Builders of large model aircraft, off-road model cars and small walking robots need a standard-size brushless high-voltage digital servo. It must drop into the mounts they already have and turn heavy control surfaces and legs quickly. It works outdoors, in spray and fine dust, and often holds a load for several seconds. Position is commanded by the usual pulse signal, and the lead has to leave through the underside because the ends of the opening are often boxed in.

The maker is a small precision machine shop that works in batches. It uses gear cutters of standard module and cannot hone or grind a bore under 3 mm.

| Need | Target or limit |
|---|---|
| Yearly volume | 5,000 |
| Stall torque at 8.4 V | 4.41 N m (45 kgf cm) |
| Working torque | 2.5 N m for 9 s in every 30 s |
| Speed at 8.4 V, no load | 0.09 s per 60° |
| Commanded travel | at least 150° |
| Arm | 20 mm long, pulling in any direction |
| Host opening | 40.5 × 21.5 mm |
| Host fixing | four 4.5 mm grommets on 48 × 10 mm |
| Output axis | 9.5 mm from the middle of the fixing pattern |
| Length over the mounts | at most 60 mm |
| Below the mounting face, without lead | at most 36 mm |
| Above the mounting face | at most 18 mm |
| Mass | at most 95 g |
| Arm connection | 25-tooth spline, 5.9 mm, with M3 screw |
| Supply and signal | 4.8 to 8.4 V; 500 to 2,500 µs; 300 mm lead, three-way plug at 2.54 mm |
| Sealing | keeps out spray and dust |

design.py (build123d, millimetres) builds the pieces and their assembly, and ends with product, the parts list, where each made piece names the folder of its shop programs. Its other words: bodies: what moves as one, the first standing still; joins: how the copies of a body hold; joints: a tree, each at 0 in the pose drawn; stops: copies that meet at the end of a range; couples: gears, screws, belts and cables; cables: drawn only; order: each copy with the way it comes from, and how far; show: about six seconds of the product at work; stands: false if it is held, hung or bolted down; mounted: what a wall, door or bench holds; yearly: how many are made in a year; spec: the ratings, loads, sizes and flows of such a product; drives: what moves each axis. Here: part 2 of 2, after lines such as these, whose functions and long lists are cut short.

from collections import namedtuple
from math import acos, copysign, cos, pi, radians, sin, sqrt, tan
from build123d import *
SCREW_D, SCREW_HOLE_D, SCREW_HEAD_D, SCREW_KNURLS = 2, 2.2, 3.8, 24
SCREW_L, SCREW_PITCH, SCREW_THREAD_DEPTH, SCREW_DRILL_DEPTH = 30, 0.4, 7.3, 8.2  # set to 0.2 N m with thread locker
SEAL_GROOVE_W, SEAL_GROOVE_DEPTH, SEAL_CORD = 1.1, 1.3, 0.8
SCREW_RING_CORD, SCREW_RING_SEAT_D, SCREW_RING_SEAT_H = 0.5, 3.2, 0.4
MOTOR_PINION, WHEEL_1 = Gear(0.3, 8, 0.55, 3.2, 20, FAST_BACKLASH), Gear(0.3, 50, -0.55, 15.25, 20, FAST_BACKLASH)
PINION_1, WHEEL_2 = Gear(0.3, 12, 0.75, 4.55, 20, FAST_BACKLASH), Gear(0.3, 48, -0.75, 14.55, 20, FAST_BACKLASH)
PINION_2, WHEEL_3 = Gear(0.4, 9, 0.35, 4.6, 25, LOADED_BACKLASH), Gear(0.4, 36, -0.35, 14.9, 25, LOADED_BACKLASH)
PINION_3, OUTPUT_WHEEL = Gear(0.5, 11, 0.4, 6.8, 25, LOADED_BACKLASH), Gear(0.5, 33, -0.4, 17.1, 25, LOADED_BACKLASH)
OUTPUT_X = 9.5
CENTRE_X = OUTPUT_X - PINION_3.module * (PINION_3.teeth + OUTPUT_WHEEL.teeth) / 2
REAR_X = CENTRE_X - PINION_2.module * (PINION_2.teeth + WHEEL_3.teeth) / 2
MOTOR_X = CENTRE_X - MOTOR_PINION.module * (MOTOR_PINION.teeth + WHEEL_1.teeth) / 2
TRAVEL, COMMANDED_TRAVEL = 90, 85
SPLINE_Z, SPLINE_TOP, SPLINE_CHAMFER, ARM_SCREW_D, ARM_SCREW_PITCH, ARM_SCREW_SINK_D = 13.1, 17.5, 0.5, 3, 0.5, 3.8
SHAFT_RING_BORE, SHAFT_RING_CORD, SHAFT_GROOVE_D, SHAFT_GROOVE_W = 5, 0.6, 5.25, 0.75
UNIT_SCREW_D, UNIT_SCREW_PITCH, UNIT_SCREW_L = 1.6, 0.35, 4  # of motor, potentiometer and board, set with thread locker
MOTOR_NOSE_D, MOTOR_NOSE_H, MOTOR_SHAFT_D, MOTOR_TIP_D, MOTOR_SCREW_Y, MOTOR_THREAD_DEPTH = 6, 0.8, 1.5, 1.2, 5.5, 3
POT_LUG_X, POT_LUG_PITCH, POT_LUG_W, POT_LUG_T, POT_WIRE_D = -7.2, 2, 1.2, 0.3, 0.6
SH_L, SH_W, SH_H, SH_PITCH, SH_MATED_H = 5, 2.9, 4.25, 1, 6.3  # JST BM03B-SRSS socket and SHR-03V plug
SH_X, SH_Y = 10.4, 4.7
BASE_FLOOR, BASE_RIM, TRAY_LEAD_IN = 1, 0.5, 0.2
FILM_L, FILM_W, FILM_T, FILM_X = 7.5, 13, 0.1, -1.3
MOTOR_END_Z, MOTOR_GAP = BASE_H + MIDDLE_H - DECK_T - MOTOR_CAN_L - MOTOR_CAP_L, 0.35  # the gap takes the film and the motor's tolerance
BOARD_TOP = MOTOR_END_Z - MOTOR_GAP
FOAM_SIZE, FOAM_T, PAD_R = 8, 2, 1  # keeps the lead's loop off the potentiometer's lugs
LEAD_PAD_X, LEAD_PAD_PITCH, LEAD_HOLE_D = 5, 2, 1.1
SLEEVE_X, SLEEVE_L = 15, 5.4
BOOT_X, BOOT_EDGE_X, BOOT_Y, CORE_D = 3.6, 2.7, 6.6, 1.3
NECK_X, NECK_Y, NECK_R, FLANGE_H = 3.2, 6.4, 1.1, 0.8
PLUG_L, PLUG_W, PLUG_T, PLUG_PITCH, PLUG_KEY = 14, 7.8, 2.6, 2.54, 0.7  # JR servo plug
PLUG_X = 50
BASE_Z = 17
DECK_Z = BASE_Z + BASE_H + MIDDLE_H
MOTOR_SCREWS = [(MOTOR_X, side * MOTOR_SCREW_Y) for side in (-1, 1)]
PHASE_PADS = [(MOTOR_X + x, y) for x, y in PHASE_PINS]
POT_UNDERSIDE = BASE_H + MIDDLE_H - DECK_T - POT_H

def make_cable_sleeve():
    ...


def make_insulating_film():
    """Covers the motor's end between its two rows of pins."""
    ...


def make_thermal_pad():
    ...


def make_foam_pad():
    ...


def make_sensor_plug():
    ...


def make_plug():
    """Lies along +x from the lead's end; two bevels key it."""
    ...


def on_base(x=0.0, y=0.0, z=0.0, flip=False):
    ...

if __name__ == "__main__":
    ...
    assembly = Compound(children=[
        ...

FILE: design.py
        on_base(SH_X, SH_Y, BOARD_TOP) * make_sensor_plug(),  # Sensor plug-1
        on_base(MOTOR_X + FILM_X, 0, MOTOR_END_Z - FILM_T) * make_insulating_film(),  # Insulating film-1
        on_base(PHASE_PADS[0][0], 0, BASE_FLOOR) * make_thermal_pad(),  # Thermal pad-1
        on_base(OUTPUT_X, 0, POT_UNDERSIDE - FOAM_T) * make_foam_pad(),  # Foam pad-1
        on_base(SLEEVE_X) * make_cable_sleeve(),  # Cable sleeve-1
        Location((PLUG_X, 0, 0)) * make_plug(),  # Plug-1
    ])


def copies(name, *numbers):
    return [f"{name}-{n}" for n in numbers]


def hinge(name, x, **more):
    return {"name": name, "type": "hinge", "on": "case", "moves": name, "at": [x, 0, DECK_Z], "axis": [0, 0, 1], **more}


def mesh(follows, drive, pinion_gear, wheel_gear, between):
    return {"follows": follows, "drive": drive, "ratio": -wheel_gear.teeth / pinion_gear.teeth, "between": between}


def made(folder, material, finish):
    return {"folder": folder, "material": material, "finish": finish}


def put(names, way, travel):
    return {"put": [names] if isinstance(names, str) else names, "from": way, "travel": travel}


def in_base(x, y, z, way):
    return ["case", [x, y, BASE_Z + z], way]


def lead_core(k, colour):
    """From its pad on the board, in a slack loop over the capacitor, down past the board's end and through the sleeve to the plug."""
    y, loop_r, crown = k * CORE_D, (SLEEVE_X - LEAD_PAD_X) / 2, POT_UNDERSIDE - FOAM_T - CORE_D / 2
    return {"d": CORE_D, "finish": colour, "through": [
        in_base(LEAD_PAD_X, k * LEAD_PAD_PITCH, BOARD_TOP, ABOVE),
        in_base(LEAD_PAD_X, y, crown - loop_r, ABOVE),
        in_base(LEAD_PAD_X + loop_r, y, crown, [1, 0, 0]),
        in_base(SLEEVE_X, y, crown - loop_r, BELOW),
        in_base(SLEEVE_X, y, BASE_FLOOR + FLANGE_H, BELOW),
        in_base(SLEEVE_X, y, -SLEEVE_L, BELOW),
        in_base(SLEEVE_X + 3, y, -SLEEVE_L - 4, [1, 0, -0.35]),
        in_base(SLEEVE_X + 13.5, y, -SLEEVE_L - 7, [1, 0, -0.3]),
        in_base(PLUG_X - 8, y, PLUG_T / 2 - BASE_Z, [1, 0, 0]),
        in_base(PLUG_X, k * PLUG_PITCH, PLUG_T / 2 - BASE_Z, [1, 0, 0])]}


def pot_wire(k, colour):
    """From its lug, in a slack loop beside the motor's wall, and between rib and lead to the sensor's plug."""
    x, down_y, up_y, dip, crown = 1.3 - 0.7 * k, -1.1, 3.3, 5.5, 14.2 + 0.7 * k
    loop_r = (up_y - down_y) / 2
    return {"d": POT_WIRE_D, "finish": colour, "through": [
        in_base(OUTPUT_X + POT_LUG_X, k * POT_LUG_PITCH, POT_UNDERSIDE, BELOW),
        in_base(x, down_y, dip + loop_r, BELOW),
        in_base(x, down_y + loop_r, dip, [0, 1, 0]),
        in_base(x, up_y, dip + loop_r, ABOVE),
        in_base(x, up_y, crown - 3, ABOVE),
        in_base(x + 3, up_y, crown, [1, 0, 0]),
        in_base(SH_X + k * SH_PITCH - 3.5, up_y + 0.2, crown, [1, 0.2, 0]),
        in_base(SH_X + k * SH_PITCH, SH_Y, BOARD_TOP + SH_MATED_H, BELOW)]}


ABOVE, BELOW = [0, 0, 1], [0, 0, -1]
ALUMINIUM, GEAR_STEEL, PIN_STEEL, BUSH_BRONZE = "aluminium 6061-T6", "stainless steel 420", "bearing steel 100Cr6", "phosphor bronze"
BLACK_ANODISED, RED_ANODISED = "#2b292d anodised aluminium", "#e2503c anodised aluminium"
MOTOR = "brushless motor 17 x 18, 8.4 V, 35000 rpm, 23 mN m at its stall of 10.3 A, with Hall sensors"
POTENTIOMETER = "servo potentiometer 5k, 11 mm, 220 degrees"
BEARING_686, BEARING_MR126 = "open ball bearing 686, 6 x 13 x 3.5", "open ball bearing MR126, 6 x 12 x 3"
LOWER_BUSHES, UPPER_BUSHES = ["Pin bush-1", "Journal bush-1"], ["Pin bush-2", "Journal bush-2"]
TRANSISTORS = [*copies("High-side transistor", 1, 2, 3), *copies("Low-side transistor", 1, 2, 3)]

product = {
    "name": "Brushless servo",
    "yearly": 5000,
    "pieces": {
        "Gear cover": made("gear_cover", ALUMINIUM, BLACK_ANODISED),
        "Middle case": made("middle_case", ALUMINIUM, RED_ANODISED),
        "Base": made("base", ALUMINIUM, BLACK_ANODISED),
        "Output gear": made("output_gear", GEAR_STEEL, "stainless steel"),
        "Motor pinion": made("motor_pinion", GEAR_STEEL, "stainless steel"),
        "First wheel": made("first_wheel", GEAR_STEEL, "stainless steel"),
        "First pinion": made("first_pinion", GEAR_STEEL, "stainless steel"),
        "Second wheel": made("second_wheel", GEAR_STEEL, "stainless steel"),
        "Second pinion": made("second_pinion", GEAR_STEEL, "stainless steel"),
        "Third wheel": made("third_wheel", GEAR_STEEL, "stainless steel"),
        "Third pinion": made("third_pinion", GEAR_STEEL, "stainless steel"),
        "Centre pin": made("centre_pin", PIN_STEEL, "steel"),
        "Pin bush": made("pin_bush", BUSH_BRONZE, "bronze"),
        "Journal bush": made("journal_bush", BUSH_BRONZE, "bronze"),
        "Cable sleeve": made("cable_sleeve", "rubber NBR", "black rubber"),
        "Control board": made("control_board", "FR4", "green plastic"),
        "Insulating film": made("insulating_film", "PET", "clear"),
        "Thermal pad": made("thermal_pad", "silicone", "light blue plastic"),
        "Foam pad": made("foam_pad", "foam", "dark grey plastic"),
        "Motor stator": {"bought": MOTOR, "finish": "nickel", "material": "steel", "grams": 16, "threads": [
            {"male": False, "d": UNIT_SCREW_D, "pitch": UNIT_SCREW_PITCH, "from": [0, y, 0], "to": [0, y, -MOTOR_THREAD_DEPTH]} for _, y in MOTOR_SCREWS]},
        "Motor rotor": {"bought": MOTOR, "finish": "steel", "material": "steel", "grams": 3.5},
        "Potentiometer body": {"bought": POTENTIOMETER, "finish": "black plastic", "material": "PBT-GF30", "grams": 0.9},
        "Potentiometer shaft": {"bought": POTENTIOMETER, "finish": "brass", "material": "brass", "grams": 0.7},
        "Bearing inner ring": {"bought": BEARING_686, "finish": "steel", "material": "steel", "grams": 0.9},
        "Bearing outer ring": {"bought": BEARING_686, "finish": "steel", "material": "steel", "grams": 0.95},
        "Upper bearing inner ring": {"bought": BEARING_MR126, "finish": "steel", "material": "steel", "grams": 0.6},
        "Upper bearing outer ring": {"bought": BEARING_MR126, "finish": "steel", "material": "steel", "grams": 0.65},
        "Case screw": {"bought": f"ISO4762 M{SCREW_D}x{SCREW_L}", "finish": "blackened steel"},
        "Unit screw": {"bought": f"ISO4762 M{UNIT_SCREW_D}x{UNIT_SCREW_L}"},
        "Joint ring": {"bought": f"O-ring 30 x {SEAL_CORD} NBR", "finish": "black rubber", "material": "rubber NBR", "grams": 0.06},
        "Shaft ring": {"bought": f"O-ring {SHAFT_RING_BORE} x {SHAFT_RING_CORD} NBR", "finish": "black rubber", "material": "rubber NBR", "grams": 0.01},
        "Screw ring": {"bought": f"ORING {SCREW_D}x{SCREW_RING_CORD}"},
        "High-side transistor": {"bought": "P-channel MOSFET SiS415DNT, 20 V 35 A", "finish": "black plastic", "material": "epoxy", "grams": 0.03},
        "Low-side transistor": {"bought": "N-channel MOSFET CSD16327Q3, 25 V 60 A", "finish": "black plastic", "material": "epoxy", "grams": 0.03},
        "Bulk capacitor": {"bought": "electrolytic capacitor 220 uF 16 V, 6.3 x 7.7", "finish": "aluminium", "material": "aluminium", "grams": 0.4},
        "Sensor socket": {"bought": "JST SH socket BM03B-SRSS-TB, 3-way, 1 mm", "finish": "white plastic", "material": "PA6", "grams": 0.08},
        "Sensor plug": {"bought": "JST SH plug SHR-03V-S-B, 3-way, 1 mm", "finish": "white plastic", "material": "PBT-GF30", "grams": 0.05},
        "Plug": {"bought": "JR servo plug, 3-way, 2.54 mm", "finish": "black plastic", "material": "PA6", "grams": 0.7},
    },
    "bodies": {
        "case": ["Middle case-1"],
        "output": ["Output gear-1", "Bearing outer ring-1", "Upper bearing inner ring-1", "Potentiometer shaft-1"],
        "gear 3": ["Third wheel-1", "Third pinion-1"],
        "gear 2": ["Second wheel-1", "Second pinion-1"],
        "gear 1": ["First wheel-1", "First pinion-1"],
        "rotor": ["Motor rotor-1", "Motor pinion-1"],
    },
    "joins": [
        *[[f"{n} wheel-1", f"{n} pinion-1", "press"] for n in ("First", "Second", "Third")],
        ["Motor pinion-1", "Motor rotor-1", "glue"],
        ["Bearing outer ring-1", "Output gear-1", "press"],
        *[[c, "Middle case-1", "press"] for c in LOWER_BUSHES],
        *[[c, "Gear cover-1", "press"] for c in UPPER_BUSHES],
        *[[c, "Control board-1", "solder"] for c in ("Motor stator-1", "Bulk capacitor-1", "Sensor socket-1", *TRANSISTORS)],
        ["Sensor plug-1", "Sensor socket-1", "press"],
        # Film, foam and pad come with one adhesive side
        ["Insulating film-1", "Motor stator-1", "glue"],
        ["Foam pad-1", "Potentiometer body-1", "glue"],
        ["Thermal pad-1", "Base-1", "glue"],
        ["Cable sleeve-1", "Base-1", "snap"],
    ],
    "joints": [
        hinge("output", OUTPUT_X, range=[-TRAVEL, TRAVEL]),
        hinge("gear 3", CENTRE_X), hinge("gear 2", REAR_X), hinge("gear 1", CENTRE_X), hinge("rotor", MOTOR_X),
    ],
    "stops": [{"joint": "output", "at": at, "between": ["Output gear-1", "Gear cover-1"]} for at in (-TRAVEL, TRAVEL)],
    "couples": [
        mesh("gear 3", "output", PINION_3, OUTPUT_WHEEL, ["Third pinion-1", "Output gear-1"]),
        mesh("gear 2", "gear 3", PINION_2, WHEEL_3, ["Second pinion-1", "Third wheel-1"]),
        mesh("gear 1", "gear 2", PINION_1, WHEEL_2, ["First pinion-1", "Second wheel-1"]),
        mesh("rotor", "gear 1", MOTOR_PINION, WHEEL_1, ["Motor pinion-1", "First wheel-1"]),
    ],
    "drives": [{"joint": "output", "by": ["Motor stator-1", "Motor rotor-1"], "rated": 2.5, "peak": 4.41, "speed": 667, "brake": False}],
    # Battery rail: 4.8 to 8.4 V from the receiver, by the lead's red and brown cores (22 AWG) to J1, and through shunt R1 to the planes.
    # Logic rail: 3.3 V, 30 mA, from regulator U2, for controller U1, amplifier U5, the Hall sensors, the thermistor and the potentiometer.
    # Motor: bridge Q1 to Q6 (35 A), its high sides switched by gate drivers U3 and U4, feeds its three phase pins; of its five Hall pins
    # two take the logic rail and three reach timer 2 of U1; all eight are soldered in the board.
    # Potentiometer: three wires and a plug to J2, the wiper to the converter of U1. Command pulse: the yellow core, to timer 3 of U1.
    # Guard: U1 reads the current through R1 and U5, limits it to 8.6 A, and cuts it back once 170 J more than the case sheds have gone
    # into the winding (3 s of stall, 14 s at 2.5 N m, 10 s with hot copper), or when thermistor TH1 on the motor's cap passes 85 degrees.
    # There is no brake, fuse or stop button: pulling the plug stops it.
    "cables": [
        lead_core(-1, "#6b4034 plastic"), lead_core(0, "#d8392f plastic"), lead_core(1, "#e89a1c plastic"),
        pot_wire(-1, "black plastic"), pot_wire(0, "white plastic"), pot_wire(1, "red plastic"),
    ],
    "order": [
        {"put": ["Middle case-1"]},
        put(LOWER_BUSHES, ABOVE, 10),
        put(["Potentiometer body-1", "Potentiometer shaft-1"], BELOW, 30),
        put(copies("Unit screw", 3, 4), BELOW, 25),
        put("Foam pad-1", BELOW, 22),
        {"group": "motor", "steps": [{"put": ["Motor stator-1", "Motor rotor-1"]}, put("Motor pinion-1", ABOVE, 5), put("Insulating film-1", BELOW, 5)]},
        put("@motor", BELOW, 25),
        put(copies("Unit screw", 1, 2), ABOVE, 12),
        # The lead is bonded in the sleeve with 30 mm to spare inside, so a pull ends there, and the base can lie aside until it is closed
        {"group": "base", "steps": [{"put": ["Base-1"]}, put("Cable sleeve-1", BELOW, 5), put("Thermal pad-1", ABOVE, 8), put("Joint ring-2", ABOVE, 5)]},
        # The lead is soldered to the board on the bench; the sensor is plugged in while the board is still 20 mm off
        {"group": "board", "steps": [{"put": ["Control board-1"]}, put(TRANSISTORS, BELOW, 5), put(["Bulk capacitor-1", "Sensor socket-1"], ABOVE, 5), put("Sensor plug-1", ABOVE, 5)]},
        put("@board", BELOW, 20),
        # The screws locate the board, and only then are the motor's pins soldered. For service, motor and board come out as one
        put(copies("Unit screw", 5, 6), BELOW, 8),
        # Each bush, bore, bearing and wheel is greased as it goes in
        {"group": "gear 1", "steps": [{"put": ["First pinion-1"]}, put("First wheel-1", BELOW, 5)]},
        {"put": ["@gear 1"], "path": [[0, 0, 1.35], [0, -22, 0]]},
        put("Centre pin-1", ABOVE, 15),
        {"group": "gear 2", "steps": [{"put": ["Second pinion-1"]}, put("Second wheel-1", BELOW, 5)]},
        put("@gear 2", ABOVE, 15),
        {"group": "output", "steps": [{"put": ["Output gear-1"]}, put(["Bearing inner ring-1", "Bearing outer ring-1"], BELOW, 5)]},
        put("@output", ABOVE, 15),
        {"group": "gear 3", "steps": [{"put": ["Third pinion-1"]}, put("Third wheel-1", ABOVE, 5)]},
        put("@gear 3", ABOVE, 20),
        put(["Upper bearing inner ring-1", "Upper bearing outer ring-1"], ABOVE, 10),
        # A thimble over the spline spares the ring
        put("Shaft ring-1", ABOVE, 10),
        put("Joint ring-1", ABOVE, 22),
        {"group": "cover", "steps": [{"put": ["Gear cover-1"]}, put(UPPER_BUSHES, BELOW, 15)]},
        put("@cover", ABOVE, 22),
        put("@base", BELOW, 8),
        put(copies("Screw ring", 1, 2, 3, 4), BELOW, 5),
        put(copies("Case screw", 1, 2, 3, 4), BELOW, 35),
        put("Plug-1", [1, 0, 0], 10),
    ],
    "show": [
        {"move": {"output": COMMANDED_TRAVEL}, "seconds": 1.2},
        {"move": {"output": -COMMANDED_TRAVEL}, "seconds": 2},
        {"move": {"output": 60}, "seconds": 1.6},
        {"move": {"output": 0}, "seconds": 1.2},
    ],
    "stands": False,
    "mounted": ["Gear cover-1"],
    "spec": {"grams": 88, "volts": 8.4, "mates": [["Output gear-1", f"M{ARM_SCREW_D}"]], "loads": [{"joint": "output", "newton_metres": 4.41}]},
}
